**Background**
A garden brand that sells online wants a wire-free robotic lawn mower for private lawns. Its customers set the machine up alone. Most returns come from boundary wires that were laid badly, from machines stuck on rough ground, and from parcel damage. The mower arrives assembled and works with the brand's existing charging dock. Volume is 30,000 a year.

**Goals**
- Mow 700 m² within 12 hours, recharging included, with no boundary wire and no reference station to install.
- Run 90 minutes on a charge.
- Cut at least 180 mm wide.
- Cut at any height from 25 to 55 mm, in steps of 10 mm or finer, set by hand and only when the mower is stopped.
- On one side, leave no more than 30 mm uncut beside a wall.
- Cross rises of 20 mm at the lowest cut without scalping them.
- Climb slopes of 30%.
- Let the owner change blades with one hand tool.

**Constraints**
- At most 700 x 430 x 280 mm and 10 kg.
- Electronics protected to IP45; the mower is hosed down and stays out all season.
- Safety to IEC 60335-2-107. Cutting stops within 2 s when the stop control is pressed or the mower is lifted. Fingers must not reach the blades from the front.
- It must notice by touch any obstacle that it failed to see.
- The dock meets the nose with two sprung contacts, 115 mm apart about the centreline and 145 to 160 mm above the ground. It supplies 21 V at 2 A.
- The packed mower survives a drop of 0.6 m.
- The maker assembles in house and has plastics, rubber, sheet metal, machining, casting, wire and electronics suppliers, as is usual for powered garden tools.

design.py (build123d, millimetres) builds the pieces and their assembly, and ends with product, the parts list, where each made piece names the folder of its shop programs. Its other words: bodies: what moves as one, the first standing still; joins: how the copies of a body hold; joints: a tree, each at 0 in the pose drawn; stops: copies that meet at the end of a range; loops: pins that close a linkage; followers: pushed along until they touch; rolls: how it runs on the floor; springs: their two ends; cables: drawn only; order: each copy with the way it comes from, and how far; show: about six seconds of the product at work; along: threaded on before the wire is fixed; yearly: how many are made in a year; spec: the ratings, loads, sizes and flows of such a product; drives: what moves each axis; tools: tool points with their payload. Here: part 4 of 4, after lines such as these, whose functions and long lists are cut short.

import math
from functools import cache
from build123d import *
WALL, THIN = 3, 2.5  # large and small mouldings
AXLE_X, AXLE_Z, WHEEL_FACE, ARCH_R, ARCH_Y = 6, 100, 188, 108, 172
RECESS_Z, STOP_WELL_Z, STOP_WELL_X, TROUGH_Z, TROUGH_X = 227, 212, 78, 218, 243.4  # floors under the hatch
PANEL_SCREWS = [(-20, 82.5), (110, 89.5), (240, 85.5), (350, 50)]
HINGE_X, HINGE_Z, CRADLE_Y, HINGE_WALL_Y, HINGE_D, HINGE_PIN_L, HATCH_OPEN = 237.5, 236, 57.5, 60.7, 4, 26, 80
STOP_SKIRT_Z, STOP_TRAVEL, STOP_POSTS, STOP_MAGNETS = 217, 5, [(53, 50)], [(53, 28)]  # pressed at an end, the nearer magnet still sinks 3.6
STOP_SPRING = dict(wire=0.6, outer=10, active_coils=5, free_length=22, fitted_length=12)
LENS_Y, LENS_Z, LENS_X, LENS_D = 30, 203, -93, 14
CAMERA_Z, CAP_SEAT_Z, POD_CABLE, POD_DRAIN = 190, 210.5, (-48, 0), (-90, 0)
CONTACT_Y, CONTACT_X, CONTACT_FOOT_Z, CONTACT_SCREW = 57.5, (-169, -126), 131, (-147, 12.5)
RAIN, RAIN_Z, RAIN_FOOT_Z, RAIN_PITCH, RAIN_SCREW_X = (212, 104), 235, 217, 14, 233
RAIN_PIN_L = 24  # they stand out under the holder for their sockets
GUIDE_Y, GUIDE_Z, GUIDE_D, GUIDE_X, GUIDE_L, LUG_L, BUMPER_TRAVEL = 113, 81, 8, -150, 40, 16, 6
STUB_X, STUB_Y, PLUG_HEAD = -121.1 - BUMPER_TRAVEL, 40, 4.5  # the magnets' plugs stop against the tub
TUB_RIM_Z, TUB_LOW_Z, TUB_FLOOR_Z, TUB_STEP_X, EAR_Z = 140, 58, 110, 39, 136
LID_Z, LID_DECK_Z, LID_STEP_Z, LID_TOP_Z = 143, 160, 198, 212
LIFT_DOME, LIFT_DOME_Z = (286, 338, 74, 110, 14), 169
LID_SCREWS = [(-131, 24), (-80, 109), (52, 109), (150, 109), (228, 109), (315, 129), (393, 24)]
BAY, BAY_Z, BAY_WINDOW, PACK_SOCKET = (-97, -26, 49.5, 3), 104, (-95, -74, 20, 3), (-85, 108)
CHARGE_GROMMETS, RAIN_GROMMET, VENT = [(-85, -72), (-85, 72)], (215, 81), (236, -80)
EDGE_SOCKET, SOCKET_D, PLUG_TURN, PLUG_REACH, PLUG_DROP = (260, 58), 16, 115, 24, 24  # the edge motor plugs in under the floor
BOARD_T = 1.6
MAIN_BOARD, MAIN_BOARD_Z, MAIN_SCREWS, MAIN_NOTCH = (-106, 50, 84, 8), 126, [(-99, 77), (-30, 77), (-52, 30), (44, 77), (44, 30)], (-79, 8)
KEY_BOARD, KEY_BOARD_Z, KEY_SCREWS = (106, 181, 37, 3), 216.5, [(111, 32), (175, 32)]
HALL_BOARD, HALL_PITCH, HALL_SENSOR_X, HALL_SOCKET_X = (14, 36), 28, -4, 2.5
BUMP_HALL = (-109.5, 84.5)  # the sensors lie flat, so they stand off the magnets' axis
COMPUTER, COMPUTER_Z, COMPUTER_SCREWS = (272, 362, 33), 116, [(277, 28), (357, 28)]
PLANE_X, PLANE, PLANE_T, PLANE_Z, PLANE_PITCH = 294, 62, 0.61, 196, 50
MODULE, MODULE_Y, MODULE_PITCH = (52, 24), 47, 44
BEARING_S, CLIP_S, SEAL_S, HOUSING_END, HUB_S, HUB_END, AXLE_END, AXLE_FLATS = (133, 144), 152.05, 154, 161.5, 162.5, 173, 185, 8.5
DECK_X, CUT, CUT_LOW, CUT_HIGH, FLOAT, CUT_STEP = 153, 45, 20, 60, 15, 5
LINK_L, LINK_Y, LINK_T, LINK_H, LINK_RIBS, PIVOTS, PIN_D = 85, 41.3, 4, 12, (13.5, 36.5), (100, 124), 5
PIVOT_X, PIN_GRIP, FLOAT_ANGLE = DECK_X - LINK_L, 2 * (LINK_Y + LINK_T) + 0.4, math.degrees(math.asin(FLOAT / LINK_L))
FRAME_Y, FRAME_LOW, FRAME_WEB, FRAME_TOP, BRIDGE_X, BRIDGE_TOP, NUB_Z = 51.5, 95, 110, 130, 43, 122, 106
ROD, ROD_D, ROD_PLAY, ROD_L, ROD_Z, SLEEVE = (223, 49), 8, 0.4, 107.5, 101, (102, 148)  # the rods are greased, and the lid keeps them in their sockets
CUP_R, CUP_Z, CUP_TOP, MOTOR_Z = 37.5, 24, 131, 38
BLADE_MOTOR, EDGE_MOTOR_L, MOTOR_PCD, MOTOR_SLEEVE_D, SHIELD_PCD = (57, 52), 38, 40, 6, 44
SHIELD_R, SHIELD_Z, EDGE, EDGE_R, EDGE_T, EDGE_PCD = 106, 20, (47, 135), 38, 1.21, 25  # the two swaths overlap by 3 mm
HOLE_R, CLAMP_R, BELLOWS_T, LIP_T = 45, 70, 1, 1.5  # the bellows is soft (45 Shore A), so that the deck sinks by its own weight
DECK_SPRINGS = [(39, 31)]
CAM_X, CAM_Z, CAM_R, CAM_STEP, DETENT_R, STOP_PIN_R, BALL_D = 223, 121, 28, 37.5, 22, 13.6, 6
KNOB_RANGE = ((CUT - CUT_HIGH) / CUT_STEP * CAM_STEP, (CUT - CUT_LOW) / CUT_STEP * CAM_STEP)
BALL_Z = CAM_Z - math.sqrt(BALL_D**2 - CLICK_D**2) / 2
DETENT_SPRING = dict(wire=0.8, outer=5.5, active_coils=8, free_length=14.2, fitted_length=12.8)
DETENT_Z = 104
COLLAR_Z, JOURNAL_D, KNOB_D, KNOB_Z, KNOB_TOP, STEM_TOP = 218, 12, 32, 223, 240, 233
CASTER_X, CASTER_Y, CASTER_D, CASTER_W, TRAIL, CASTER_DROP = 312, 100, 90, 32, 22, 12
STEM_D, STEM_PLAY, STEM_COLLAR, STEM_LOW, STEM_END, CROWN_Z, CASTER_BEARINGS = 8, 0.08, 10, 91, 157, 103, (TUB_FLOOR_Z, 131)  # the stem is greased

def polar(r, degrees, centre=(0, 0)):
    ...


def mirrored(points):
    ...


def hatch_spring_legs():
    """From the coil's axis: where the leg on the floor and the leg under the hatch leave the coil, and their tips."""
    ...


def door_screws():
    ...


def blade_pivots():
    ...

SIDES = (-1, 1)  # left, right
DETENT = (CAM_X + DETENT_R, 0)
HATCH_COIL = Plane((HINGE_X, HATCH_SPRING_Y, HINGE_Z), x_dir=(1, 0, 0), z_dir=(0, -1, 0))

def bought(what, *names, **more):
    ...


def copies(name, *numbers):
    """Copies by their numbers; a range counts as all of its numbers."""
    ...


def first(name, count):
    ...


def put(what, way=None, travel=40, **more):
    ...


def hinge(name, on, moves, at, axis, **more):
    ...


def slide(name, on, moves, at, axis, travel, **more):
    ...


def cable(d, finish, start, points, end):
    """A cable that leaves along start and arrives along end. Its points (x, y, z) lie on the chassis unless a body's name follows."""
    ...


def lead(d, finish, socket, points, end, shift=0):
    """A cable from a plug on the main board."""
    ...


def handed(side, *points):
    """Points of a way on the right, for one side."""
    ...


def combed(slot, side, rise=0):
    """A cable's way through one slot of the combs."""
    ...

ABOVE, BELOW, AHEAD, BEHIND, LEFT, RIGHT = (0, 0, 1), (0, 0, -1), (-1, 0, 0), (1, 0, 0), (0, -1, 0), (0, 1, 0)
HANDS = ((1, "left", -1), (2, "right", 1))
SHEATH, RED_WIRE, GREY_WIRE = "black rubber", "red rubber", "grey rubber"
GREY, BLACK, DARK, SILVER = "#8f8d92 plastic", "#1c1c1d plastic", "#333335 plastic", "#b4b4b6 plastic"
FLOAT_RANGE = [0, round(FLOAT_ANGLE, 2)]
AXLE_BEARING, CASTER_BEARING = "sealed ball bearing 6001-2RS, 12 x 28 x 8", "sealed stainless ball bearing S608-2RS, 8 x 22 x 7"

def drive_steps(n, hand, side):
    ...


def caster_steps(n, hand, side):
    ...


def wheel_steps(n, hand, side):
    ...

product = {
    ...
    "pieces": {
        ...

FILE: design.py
        **bought(CASTER_BEARING, "Caster bearing inner", material="stainless steel", finish="stainless steel", grams=3), **bought(CASTER_BEARING, "Caster bearing outer", material="stainless steel", finish="stainless steel", grams=9),
        **bought("MAGNET 6x3", "Hatch magnet", "Stop magnet", "Lift magnet"),
        **bought("press-in magnet 10 x 3, N35, in a barbed nylon plug for a 9 mm hole", "Bumper magnet", material="PA6", finish=BLACK, grams=2.8),
        **bought("ORING 16x1.5", "Socket O-ring"), **bought("ORING 41x2.5", "Gearbox O-ring"), **bought("ORING 36x2", "Housing O-ring"), **bought("ORING 11.5x2", "Cam O-ring"),
    },
    "bodies": {
        "chassis": ["Tub-1"],
        **{f"{hand} wheel": [f"{name}-{n}" for name in ("Wheel", "Tyre", "Wheel cover", "Cover ring", "Axle", "Gearbox shaft", "Axle nut", "Axle washer", "Axle circlip")] + copies("Axle bearing inner", n, n + 2) for n, hand, _ in HANDS},
        **{f"{hand} swivel": [*copies("Caster bearing inner", n, n + 2), f"Bearing spacer-{n}"] for n, hand, _ in HANDS},
        **{f"{hand} fork": [f"{name}-{n}" for name in ("Caster fork", "Caster stem", "Stem clip", "Lift magnet", "Caster pin", "Caster clip")] for n, hand, _ in HANDS},
        **{f"{hand} caster wheel": [f"Caster wheel-{n}"] for n, hand, _ in HANDS},
        "cam": ["Height cam-1", "Height knob-1", "Knob screw-1"],
        "detent": ["Detent ball-1"],
        "carrier": ["Deck carrier-1", *first("Link pin", 2), *first("Link clip", 2)],
        "lower link": ["Link-1"],
        "upper link": ["Link-2"],
        "deck": ["Motor cup-1", "Spindle seal-1", "Blade motor-1", "Shield-1", "Edge motor-1", "Edge guard-1", *first("Motor screw", 4), *first("Motor sleeve", 4), *first("Shield screw", 4), *first("Guard insert", 3), *first("Guard screw", 3), *first("Edge motor screw", 3), *copies("Link pin", 3, 4), *copies("Link clip", 3, 4)],
        "disc": ["Blade motor rotor-1", "Disc hub-1", "Cutting disc-1", "Spindle washer-1", "Spindle screw-1", *first("Disc screw", 3), *first("Disc insert", 3), *first("Blade screw", 3)],
        **{f"blade {n}": [f"Blade-{n}"] for n in (1, 2, 3)},
        "edge cutter": ["Edge motor rotor-1", "Edge cutter-1", "Spindle washer-2", "Spindle screw-2"],
        "bumper": ["Bumper-1", *first("Bumper insert", 2), *first("Guide screw", 2), *first("Bumper magnet", 2)],
        "hatch": ["Hatch-1", *first("Hinge pin", 2), *first("Hatch magnet", 3)],
        "stop button": ["Stop button-1", *first("Stop magnet", 2), *first("Striker", 2), *first("Stop washer", 2), *first("Stop screw", 2)],
    },
    "joins": [
        ["Visor-1", "Pod-1", "glue"], ["Visor sill-1", "Visor-1", "glue"], ["Camera window-1", "Visor-1", "glue"], ["Antenna cover-1", "Pod cap-1", "press"],
        ["Spindle seal-1", "Motor cup-1", "press"], *([sleeve, "Motor cup-1", "press"] for sleeve in first("Motor sleeve", 4)),
        ["Battery pad-1", "Battery-1", "glue"], ["Tray gasket-1", "Top panel-1", "glue"], ["GNSS antenna-1", "Ground plane-1", "glue"], ["Keypad foil-1", "Top panel-1", "glue"],  # self-adhesive
        ["Sink gasket-1", "Heat sink-1", "glue"], ["Heat pad-1", "Heat sink-1", "glue"],  # self-adhesive too
        # The inserts of disc, shield and bumper are knurled and set with heat; the rain pins are potted
        *([f"Disc insert-{n}", "Cutting disc-1", "press"] for n in (1, 2, 3)),
        *([f"Guard insert-{n}", "Shield-1", "press"] for n in (1, 2, 3)), ["Hatch magnet-3", "Hatch-1", "glue"],
        *(join for n in (1, 2) for join in (
            [f"Contact holder-{n}", f"Charging contact-{n}", "overmould"], [f"Tyre-{n}", f"Wheel-{n}", "overmould"], [f"Cover ring-{n}", f"Wheel-{n}", "snap"],
            [f"Rain pin-{n}", "Rain sensor holder-1", "glue"], [f"Hinge pin-{n}", "Hatch-1", "press"], [f"Hatch magnet-{n}", "Hatch-1", "glue"],
            [f"Striker-{n}", "Stop button-1", "glue"], [f"Stop magnet-{n}", "Stop button-1", "glue"],
            [f"Bumper insert-{n}", "Bumper-1", "press"], [f"Bumper magnet-{n}", "Bumper-1", "press"], [f"Axle seal-{n}", f"Axle housing-{n}", "press"],
            [f"Guide rod-{n}", "Tub-1", "press"], [f"Caster fork-{n}", f"Caster stem-{n}", "overmould"], [f"Lift magnet-{n}", f"Caster stem-{n}", "glue"], [f"Caster cap-{n}", "Tub-1", "press"],
            *([f"Axle bearing outer-{k}", f"Axle housing-{n}", "press"] for k in (n, n + 2)), *([f"Caster bearing outer-{k}", "Tub-1", "press"] for k in (n, n + 2)),
        )),
    ],

    "joints": [
        *(hinge(f"{hand} drive", "chassis", f"{hand} wheel", (AXLE_X, side * BEARING_S[1], AXLE_Z), LEFT) for _, hand, side in HANDS),
        hinge("height knob", "chassis", "cam", (CAM_X, 0, COLLAR_Z - 4), ABOVE, range=list(KNOB_RANGE), holds_by=["Detent ball-1", "Height cam-1"]),
        slide("detent", "chassis", "detent", (*DETENT, BALL_Z), ABOVE, (-1.3, 0)),
        slide("cutting height", "chassis", "carrier", (*ROD, CUT + FRAME_TOP), ABOVE, (CUT_LOW - CUT, CUT_HIGH - CUT)),
        hinge("deck float", "carrier", "lower link", (PIVOT_X, 0, CUT + PIVOTS[0]), LEFT, range=FLOAT_RANGE),
        hinge("upper link", "carrier", "upper link", (PIVOT_X, 0, CUT + PIVOTS[1]), LEFT, range=FLOAT_RANGE),
        hinge("deck pivot", "lower link", "deck", (DECK_X, 0, CUT + PIVOTS[0]), RIGHT, range=FLOAT_RANGE),
        hinge("cutting disc", "deck", "disc", (DECK_X, 0, CUT + MOTOR_Z), BELOW),
        *(hinge(f"blade {k + 1} pivot", "disc", f"blade {k + 1}", (DECK_X + x, y, CUT), ABOVE) for k, (x, y) in enumerate(blade_pivots())),
        hinge("edge disc", "deck", "edge cutter", (DECK_X + EDGE[0], EDGE[1], CUT + SHIELD_Z), BELOW),
        *(joint for _, hand, side in HANDS for joint in (
            hinge(f"{hand} caster swivel", "chassis", f"{hand} swivel", (CASTER_X, side * CASTER_Y, TUB_FLOOR_Z), ABOVE),
            slide(f"{hand} caster drop", f"{hand} swivel", f"{hand} fork", (CASTER_X, side * CASTER_Y, TUB_FLOOR_Z), BELOW, (0, CASTER_DROP), lifted=True, holds_by="load"),
            hinge(f"{hand} caster roll", f"{hand} fork", f"{hand} caster wheel", (CASTER_X + TRAIL, side * CASTER_Y, CASTER_D / 2), LEFT),
        )),
        slide("bumper", "chassis", "bumper", (GUIDE_X + GUIDE_L, GUIDE_Y, GUIDE_Z), BEHIND, (0, BUMPER_TRAVEL)),
        hinge("hatch", "chassis", "hatch", (HINGE_X, 0, HINGE_Z), RIGHT, range=[0, HATCH_OPEN], after={"stop": STOP_TRAVEL}, holds_by=["Hatch magnet-1", "Striker-1"]),
        slide("stop", "chassis", "stop button", (*STOP_POSTS[0], STOP_WELL_Z), BELOW, (0, STOP_TRAVEL)),
    ],
    "loops": [{"between": ["upper link", "deck"], "at": [DECK_X, 0, CUT + PIVOTS[1]], "axis": list(RIGHT)}],
    "followers": [{"joint": "cutting height", "between": ["Deck carrier-1", "Height cam-1"], "toward": -1}, {"joint": "detent", "between": ["Detent ball-1", "Height cam-1"], "toward": 1}],
    "stops": [
        *({"joint": "height knob", "at": end, "between": ["Height cam-1", "Tub-1"]} for end in KNOB_RANGE),
        {"joint": "deck float", "at": 0, "between": ["Motor cup-1", "Deck carrier-1"]}, {"joint": "deck float", "at": FLOAT_RANGE[1], "between": ["Link-1", "Deck carrier-1"]},
        {"joint": "bumper", "at": 0, "between": ["Guide screw-1", "Tub-1"]}, {"joint": "bumper", "at": BUMPER_TRAVEL, "between": ["Bumper magnet-1", "Tub-1"]},
        {"joint": "stop", "at": 0, "between": ["Stop washer-1", "Top panel-1"]}, {"joint": "stop", "at": STOP_TRAVEL, "between": ["Stop button-1", "Top panel-1"]},
        *({"joint": "hatch", "at": end, "between": ["Hatch-1", "Top panel-1"]} for end in (0, HATCH_OPEN)),
        *(stop for n, hand, _ in HANDS for stop in (
            {"joint": f"{hand} caster drop", "at": 0, "between": [f"Caster stem-{n}", f"Caster bearing inner-{n}"]},
            {"joint": f"{hand} caster drop", "at": CASTER_DROP, "between": [f"Stem clip-{n}", f"Caster bearing inner-{n + 2}"]},
        )),
    ],
    "springs": [
        *({"copy": f"Deck spring-{n + 1}", "from": ["carrier", [DECK_X + x, y, CUT + FRAME_WEB + WALL]], "to": ["deck", [DECK_X + x, y, CUT + CUP_TOP - WALL]]} for n, (x, y) in enumerate(mirrored(DECK_SPRINGS))),
        {"copy": "Bellows-1", "from": ["chassis", [DECK_X, 0, TUB_FLOOR_Z]], "to": ["deck", [DECK_X, 0, CUT + CUP_Z - LIP_T]]},
        {"copy": "Detent spring-1", "from": ["chassis", [*DETENT, DETENT_Z]], "to": ["detent", [*DETENT, DETENT_Z + DETENT_SPRING["fitted_length"]]]},
        *({"copy": f"Bumper spring-{n}", "from": ["bumper", [GUIDE_X, side * GUIDE_Y, GUIDE_Z]], "to": ["chassis", [GUIDE_X + GUIDE_L - LUG_L, side * GUIDE_Y, GUIDE_Z]]} for n, _, side in HANDS),
        *({"copy": f"Stop spring-{n + 1}", "from": ["chassis", [*at, STOP_WELL_Z]], "to": ["stop button", [*at, STOP_WELL_Z + STOP_SPRING["fitted_length"]]]} for n, at in enumerate(mirrored(STOP_POSTS))),
        *({"copy": f"Caster spring-{n}", "from": [f"{hand} fork", [CASTER_X, side * CASTER_Y, CROWN_Z]], "to": [f"{hand} swivel", [CASTER_X, side * CASTER_Y, CASTER_BEARINGS[0]]]} for n, hand, side in HANDS),
        {"copy": "Hatch spring-1", **{end: [body, [round(v, 2) for v in HATCH_COIL.from_local_coords(tip)]] for end, body, (_, tip) in zip(("from", "to"), ("chassis", "hatch"), hatch_spring_legs())}},
    ],
    "rolls": {"along": list(AHEAD), "wheels": [wheel for n, hand, _ in HANDS for wheel in ([f"{hand} drive", f"Tyre-{n}"], [f"{hand} caster roll", f"Caster wheel-{n}"])]},
    "drives": [
        *({"joint": f"{hand} drive", "by": [f"Gearbox-{n}", f"Gearbox shaft-{n}"], "rated": 2.5, "peak": 5, "speed": 258} for n, hand, _ in HANDS),  # 0.45 m/s
        {"joint": "cutting disc", "by": ["Blade motor-1", "Blade motor rotor-1"], "rated": 0.22, "peak": 0.45, "speed": 15000},  # 2500 rpm
        {"joint": "edge disc", "by": ["Edge motor-1", "Edge motor rotor-1"], "rated": 0.055, "peak": 0.12, "speed": 24000},
    ],
    "tools": [{"on": "Cutting disc-1", "at": [DECK_X, 0, CUT], "payload_kg": 0}],
    # Rails: 18 V from the pack (5 Ah, 15 A fuse on the main board, 12 A at most), through a main switch there. The first key of the keypad closes
    # it, the controller holds it shut, and opens it on a long press or when the pack is low; open, it leaves motors and modules without supply.
    # 5 V 3 A from a step-down converter that the switched pack or the dock feeds, for computer, camera, radios, display and the motors' Hall
    # sensors; 3.3 V 0.3 A from a regulator for the controller and the Hall boards. The dock, which is a product of its own, gives 21 V 2 A to the
    # two contacts, through a 4 A fuse, a diode and a switch that the controller opens when the pack is too hot or cold. So the dock wakes a flat
    # mower, and a resistor round that switch releases the pack's protection.
    # Each of the four motors has three half-bridges with gate drivers on the main board, a current trip (blade 12 A, the others 5 A) and one 8-core
    # cable: three phases (0.5 mm2), Hall supply and three Hall signals. To brake, the controller shorts a motor's phases through its high sides.
    # The six Hall boards have two linear sensors and a 4-core cable each, and nothing to set: one sensor goes to a comparator, the other to the
    # controller. The twelve low sides work only while both ends of the stop button are up (6 mT; the trip is at 9 mT, 2.1 mm down), past the
    # controller, so a pulled plug stops the mower too; the controller latches the stop, and takes a missing field for one. Both cutters are blocked
    # in the same way when both casters hang (6.5 mT, 8 mm down); a single caster and the tilt sensor act through the controller, after a time.
    # A Hall sensor on the keypad board holds the low sides off in the same way while the hatch is open (10 mT when shut; the trip is at 6 mT,
    # 2.5 mm up), and so does its pulled plug. Shutting the hatch starts the mower only after a press on the start key.
    # The stop magnets lower their sensors' output and the lift magnets raise it. The bump sensors (2.4 mm of stroke), rain pins and keypad go to
    # the controller. Camera, 4G module and RTK receiver plug into the vision computer, which has 5 V and a serial line from the main board.
    # The edge motor's lead arches over it, and follows the deck's whole travel. A buffer gives the keypad's display its three lines at 5 V.
    # The leads to pack, lid and shell have service loops, and are plugged while these are held clear. The camera's lead goes into the lid with
    # its slit grommet, and is plugged in at the camera. The small plugs on the cables' ends are not drawn
    "cables": [
        *(lead(2.4, finish, "battery", handed(side, (-75, 2.5, 143), (-87, 3, 134), (-91, 9, 121), (-88, 28, 113), (-78, 50, 111), (-64, 46, 112), (-64, 26, 116), (-75, 10, 120), (PACK_SOCKET[0], 5, PACK_SOCKET[1])), BELOW, 2.5 * side) for finish, side in ((RED_WIRE, -1), (SHEATH, 1))),
        lead(1.6, GREY_WIRE, "thermistor", [(-77, 9, 150), (-91, 0, 136), (-94, -4, 120), (-91, -28, 118), (-80, -58, 117), (-60, -52, 118), (-60, -20, 120), (-74, -2, 117), (PACK_SOCKET[0], 0, PACK_SOCKET[1])], BELOW),
        *(lead(4, SHEATH, socket, [*way, (-36, side * 46, 114), (-12, side * 6, 110), (5, side * 3, 103), (AXLE_X + 12, side * 16, AXLE_Z)], (0.3, side, 0))
          for socket, side, way in (("left drive", -1, [(-58, -82, 148), (-44, -89, 133), (-43, -87, 117), (-42, -70, 109)]), ("right drive", 1, [(-74, 82, 148), (-87, 88, 133), (-80, 84, 115), (-58, 68, 112)]))),
        lead(4, SHEATH, "blade", [(3, -62, 151), (12, -30, 151), (27, -8, 149), (PIVOT_X - 9, 0, CUT + 114, "carrier"), (PIVOT_X + 21, 0, CUT + 116, "lower link"), (DECK_X - 34, 0, CUT + 110, "deck"), (DECK_X - 16, 0, CUT + MOTOR_Z + BLADE_MOTOR[1], "deck")], BELOW),
        lead(4, SHEATH, "edge", [(28, 78, 151), (70, 83, 146), *combed(3, 1), (222, 83, 143), (248, 72, 139), (*EDGE_SOCKET, TUB_FLOOR_Z + 10)], BELOW),
        cable(4, SHEATH, (*polar(1, PLUG_TURN), 0), [(*(round(v, 2) for v in polar(PLUG_REACH, PLUG_TURN, EDGE_SOCKET)), TUB_FLOOR_Z - PLUG_DROP), (243, 98, 94), (231, 130, CUT + 89, "deck"), (218, EDGE[1], CUT + 91, "deck"), (DECK_X + EDGE[0], EDGE[1], CUT + SHIELD_Z + THIN + EDGE_MOTOR_L, "deck")], BELOW),
        *(lead(2.8, finish, "charge", [*way, *((x, y, z) for z in (152, 154, 162, 163)), (x - 4, y - side * 6, 174), (-100, side * 48, 166), (-116, side * 50, 155), (-131, side * 42, 143), (-132, side * 44, 117), (-143, side * 52, 112), (-149, side * CONTACT_Y, 122)], ABOVE, 2 * side)
          for finish, side, (x, y), way in (
              (RED_WIRE, -1, CHARGE_GROMMETS[0], [(-65, -33, 146), (-36, -34, 148), (-18, -46, 148), (-34, -58, 147), (-64, -56, 144), (-82, -63, 142)]),
              (SHEATH, 1, CHARGE_GROMMETS[1], [(-66, -24, 147), (-38, -12, 147), (-20, 12, 147), (-34, 38, 147), (-62, 50, 144), (-81, 63, 141)]),
          )),
        *(lead(3.5, GREY_WIRE, f"{hand} bump", [(-99, side * 11, 146), (-105, side * 0, 131), (-106, side * 9, 117), (-107, side * 34, 107), (BUMP_HALL[0] + HALL_SOCKET_X, side * STUB_Y, BUMP_HALL[1] + 5)], BELOW) for _, hand, side in HANDS),
        *(lead(3.5, GREY_WIRE, f"{hand} lift", [(40, side * 47, 149), (64, side * 63, 143), *combed(0, side), *handed(side, (240, 62, 150), (278, 50, 142), (304, 66, 142)), (CASTER_X, side * (CASTER_Y - 8 - HALL_SOCKET_X), LIFT_DOME_Z - 10)], (0.1, 0.5 * side, 1)) for _, hand, side in HANDS),
        *(lead(3.5, GREY_WIRE, f"{hand} stop", handed(side, (34, 16, 149), (4, 18, 154), (-22, 20, 154), (-35, 32, 154), (-22, 44, 154), (16, 44, 153), (38, 38, 159), (STOP_MAGNETS[0][0] + HALL_SENSOR_X - HALL_SOCKET_X, STOP_MAGNETS[0][1], LID_STEP_Z - 9)), ABOVE) for _, hand, side in HANDS),
        lead(3.5, GREY_WIRE, "keypad", [(25, -30, 149), (48, -57, 146), (92, -58, 151), (110, -60, 174), (106, -48, 200), (102, -18, 202), (101.5, -4, 211), (KEY_BOARD[0] - 1, 2, KEY_BOARD_Z + 4)], (1, 1, 2)),
        *(lead(1.4, GREY_WIRE, "rain", [
            (38, 50 + side, 153), (70, 75, 152 + side), *combed(2, 1, -side), (208, 80 + 2 * side, 145), *((RAIN_GROMMET[0], RAIN_GROMMET[1] + 2 * side, z) for z in (152, 154, 162, 166)),
            *((x, y, 182 + side) for x, y in ((198, 80), (130, 80), (108, 90), (130, 100), (186, 103))), (RAIN[0] + side * RAIN_PITCH / 2, RAIN[1], RAIN_Z - RAIN_PIN_L + 0.5),
        ], ABOVE, side) for side in SIDES),
        lead(3.5, SHEATH, "computer", [(27, 43, 150), (56, 69, 147), *combed(1, 1), (246, 64, 146), (270, 30, 143), (COMPUTER[0] + 4, 11, COMPUTER_Z + 8)], BELOW),
        cable(3.5, SHEATH, BEHIND, [(LENS_X + 21, 0, LENS_Z), (-56, 0, 210), (-39, 0, 218), (-27, 0, 206), (-38, 0, 194), *((*POD_CABLE, z) for z in (178, 176, 168, 163)), (-36, -10, 149), (0, -46, 148), (56, -69, 150), *combed(1, -1), (246, -64, 146), (270, -30, 143), (COMPUTER[0] + 4, -11, COMPUTER_Z + 8)], BELOW),
        *(cable(3.5, GREY_WIRE, BELOW, handed(side, (PLANE_X - 17, MODULE_Y, PLANE_Z - BOARD_T - 5), (272, 34, 174), (282, 12, 170), (308, 7, 167), (325, 26, 163), (314, 50, 158), (290, 46, 153), (286, 24, 150), (299, 20, 143), (305, 29, COMPUTER_Z + 7)), BELOW) for side in SIDES),
        cable(1.2, SHEATH, RIGHT, [(PLANE_X, 18, PLANE_Z + 4), (PLANE_X, 22.5, PLANE_Z - 0.5), (PLANE_X, 29, PLANE_Z - 6), (PLANE_X, MODULE_Y - 9, PLANE_Z - 3.5)], RIGHT),
    ],
    "order": [
        put("Tub-1"), put("Vent-1", BELOW, 15),
        {"group": "socket", "steps": [put("Motor socket-1"), put("Socket O-ring-1", ABOVE, 15)]},
        put(["@socket"], BELOW, 25), put("Socket nut-1", ABOVE, 15),
        {"group": "heat sink", "steps": [put("Heat sink-1"), put(["Sink gasket-1", "Heat pad-1"], ABOVE, 10)]},
        put(["@heat sink"], BELOW, 20), put(first("Sink screw", 4), BELOW, 30),
        *(step for hand in HANDS for step in caster_steps(*hand)),
        {"group": "bumper", "steps": [put("Bumper-1"), put(first("Bumper insert", 2) + first("Bumper magnet", 2), BEHIND, 20), put(first("Bumper spring", 2), BEHIND, 30)]},
        put(["@bumper"], AHEAD, 60), put(first("Guide screw", 2), BEHIND, 55),
        *(step for hand in HANDS for step in drive_steps(*hand)),
        put(first("Hall board", 2), ABOVE, 70), put(first("Hall board screw", 4), ABOVE, 70),
        put(["Main board-1", "Vision computer-1"], ABOVE, 60), put(first("Main board screw", 2 * len(MAIN_SCREWS)) + first("Computer screw", 4), ABOVE, 30),
        put(["Detent spring-1", *first("Guide rod", 2)], ABOVE, 40), put("Detent ball-1", ABOVE, 20), put("Height cam-1", ABOVE, 30), put("Cam washer-1", ABOVE, 15), put("Cam screw-1", ABOVE, 25),
        {"group": "blade motor", "steps": [put("Motor cup-1"), put(["Spindle seal-1", *first("Motor sleeve", 4)], ABOVE, 115), put(["Blade motor-1", "Blade motor rotor-1"], ABOVE, 130), put(first("Motor screw", 4), BELOW, 30)]},
        {"group": "deck", "steps": [
            put("Deck carrier-1"), put(first("Deck spring", 2), ABOVE, 30), put(["@blade motor"], ABOVE, 130), put("Link-1", BELOW, 105), put("Link-2", ABOVE, 20),
            put(first("Link pin", 4), LEFT, 110), put(copies("Link clip", 1, 3), BELOW, 12), put(copies("Link clip", 2, 4), ABOVE, 12),
        ]},
        put(["@deck"], ABOVE, 190),
        {"group": "antenna", "steps": [put("Ground plane-1"), put("GNSS antenna-1", ABOVE, 15)]},
        {"group": "lid", "steps": [
            put("Lid-1"), put(["@antenna"], BELOW, 80), put(["4G module-1", "RTK receiver-1", *copies("Hall board", range(3, 7))], BELOW, 70),
            put(first("Module screw", 8) + copies("Hall board screw", range(5, 13)), BELOW, 70), put("Lid seal-1", BELOW, 15),
            put(["Keypad board-1", "Pod grommet-1", "Rain grommet-1", *first("Grommet", 2)], ABOVE, 20), put(first("Keypad screw", 4), ABOVE, 20),
        ]},
        put(["@lid"], ABOVE, 110), put(first("Lid screw", 2 * len(LID_SCREWS)), ABOVE, 30),
        put("Cam O-ring-1", ABOVE, 25), put("Height knob-1", ABOVE, 25), put("Knob screw-1", ABOVE, 25),
        put("Bellows-1", BELOW, 70), put("Bellows clamp-1", BELOW, 70), put(first("Clamp screw", 6), BELOW, 20),
        {"group": "battery", "steps": [put("Battery-1"), put("Battery pad-1", ABOVE, 10)]},
        {"group": "door", "steps": [put("Battery door-1"), put("Door gasket-1", ABOVE, 10)]},
        put(["@battery"], BELOW, 60), put(["@door"], BELOW, 15), put(first("Door screw", len(door_screws())), BELOW, 20),
        {"group": "stop button", "steps": [put("Stop button-1"), put(first("Stop magnet", 2), BELOW, 10), put(first("Striker", 2), ABOVE, 10)]},
        {"group": "hatch", "steps": [put("Hatch-1"), put(first("Hatch magnet", 3), BELOW, 10)]},
        {"group": "top panel", "steps": [
            put("Top panel-1"), put(["Keypad foil-1", *first("Stop spring", 2)], ABOVE, 40), put(["@stop button"], ABOVE, 50),
            put(["Tray gasket-1", *first("Stop washer", 2)], BELOW, 10), put(first("Stop screw", 2), BELOW, 20), put("Hatch spring-1", ABOVE, 25), put(["@hatch"], ABOVE, 30),
            *(put(f"Hinge pin-{n}", path=[[0, -side * 50, 0], [CAM_X - HINGE_X, 0, 0], [0, 0, -35]]) for n, _, side in HANDS),  # pressed from inside with the hatch open
        ]},
        *({"group": f"{hand} contact", "steps": [put(f"Charging contact-{n}"), put(f"Contact holder-{n}", BELOW, 45)]} for n, hand, _ in HANDS),
        {"group": "rain sensor", "steps": [put("Rain sensor holder-1"), put(first("Rain pin", 2), ABOVE, 30)]},
        {"group": "body", "steps": [
            put("Shell-1"), put(["@left contact"], BELOW, 70), put(["@right contact"], BELOW, 70), put(["@rain sensor"], BELOW, 140), put(first("Holder screw", 5), BELOW, 20),
            put(["@top panel"], ABOVE, 60), put(first("Panel screw", 2 * len(PANEL_SCREWS)), BELOW, 20),
        ]},
        put(["@body"], ABOVE, 160), put(first("Shell screw", 6), BELOW, 110),
        put("Pod-1", ABOVE, 60), put(first("Pod screw", 4), ABOVE, 70),
        put(["Stereo camera-1", *first("Lens", 2)], ABOVE, 50), put(first("Camera screw", 2), ABOVE, 50),
        {"group": "visor", "steps": [put("Visor-1"), put(["Camera window-1", "Visor sill-1"], AHEAD, 25)]},
        put(["@visor"], AHEAD, 70), put("Pod cap-1", ABOVE, 30), put(first("Cap screw", 2), ABOVE, 40), put("Antenna cover-1", ABOVE, 15),
        put("Rear skirt-1", BELOW, 120), put(first("Skirt screw", 8), BELOW, 30),
        {"group": "shield", "steps": [put("Shield-1"), put(first("Guard insert", 3), BELOW, 15), put(["Edge motor-1", "Edge motor rotor-1"], ABOVE, 30), put(first("Edge motor screw", 3), BELOW, 30)]},
        put(["@shield"], BELOW, 80), put(first("Shield screw", 4), BELOW, 30), put("Motor plug-1", BELOW, 20),
        {"group": "disc", "steps": [put("Cutting disc-1"), put("Disc hub-1", ABOVE, 15), put(first("Disc insert", 3), BELOW, 15), put(first("Disc screw", 3), BELOW, 20)]},
        put(["@disc"], BELOW, 40), put("Edge cutter-1", BELOW, 15), put(first("Spindle washer", 2), BELOW, 15), put(first("Spindle screw", 2), BELOW, 25),
        put("Edge guard-1", BELOW, 20), put(first("Guard screw", 3), BELOW, 25),
        *(step for hand in HANDS for step in wheel_steps(*hand)),
        put(first("Blade", 3), BELOW, 15), put(first("Blade screw", 3), BELOW, 20),
    ],
    "show": [
        {"move": {"stop": STOP_TRAVEL}, "seconds": 0.2},
        {"move": {"hatch": HATCH_OPEN}, "seconds": 0.5},
        {"move": {"stop": 0, "height knob": KNOB_RANGE[0]}, "seconds": 0.6},
        {"move": {"height knob": KNOB_RANGE[1] - CAM_STEP}, "seconds": 0.9},
        {"move": {"hatch": 0}, "seconds": 0.6},
        {"move": {"roll": 600, "cutting disc": 2160, "edge disc": 2880}, "seconds": 2, "steady": True},
        {"move": {"deck float": FLOAT_RANGE[1], "roll": 660, "cutting disc": 2340, "edge disc": 3120}, "seconds": 0.3, "steady": True},
        {"move": {"deck float": 0, "roll": 720, "bumper": BUMPER_TRAVEL, "cutting disc": 2520, "edge disc": 3360}, "seconds": 0.3},
        {"move": {"bumper": 0, "roll": 550, "left caster swivel": 180, "right caster swivel": -180, "cutting disc": 3240, "edge disc": 4320}, "seconds": 1},
    ],
    "spec": {"size": [621, 387, 247], "grams": 9000, "volts": 18, "watts": 50, "ip": 45, "run_hours": 1.5},
}
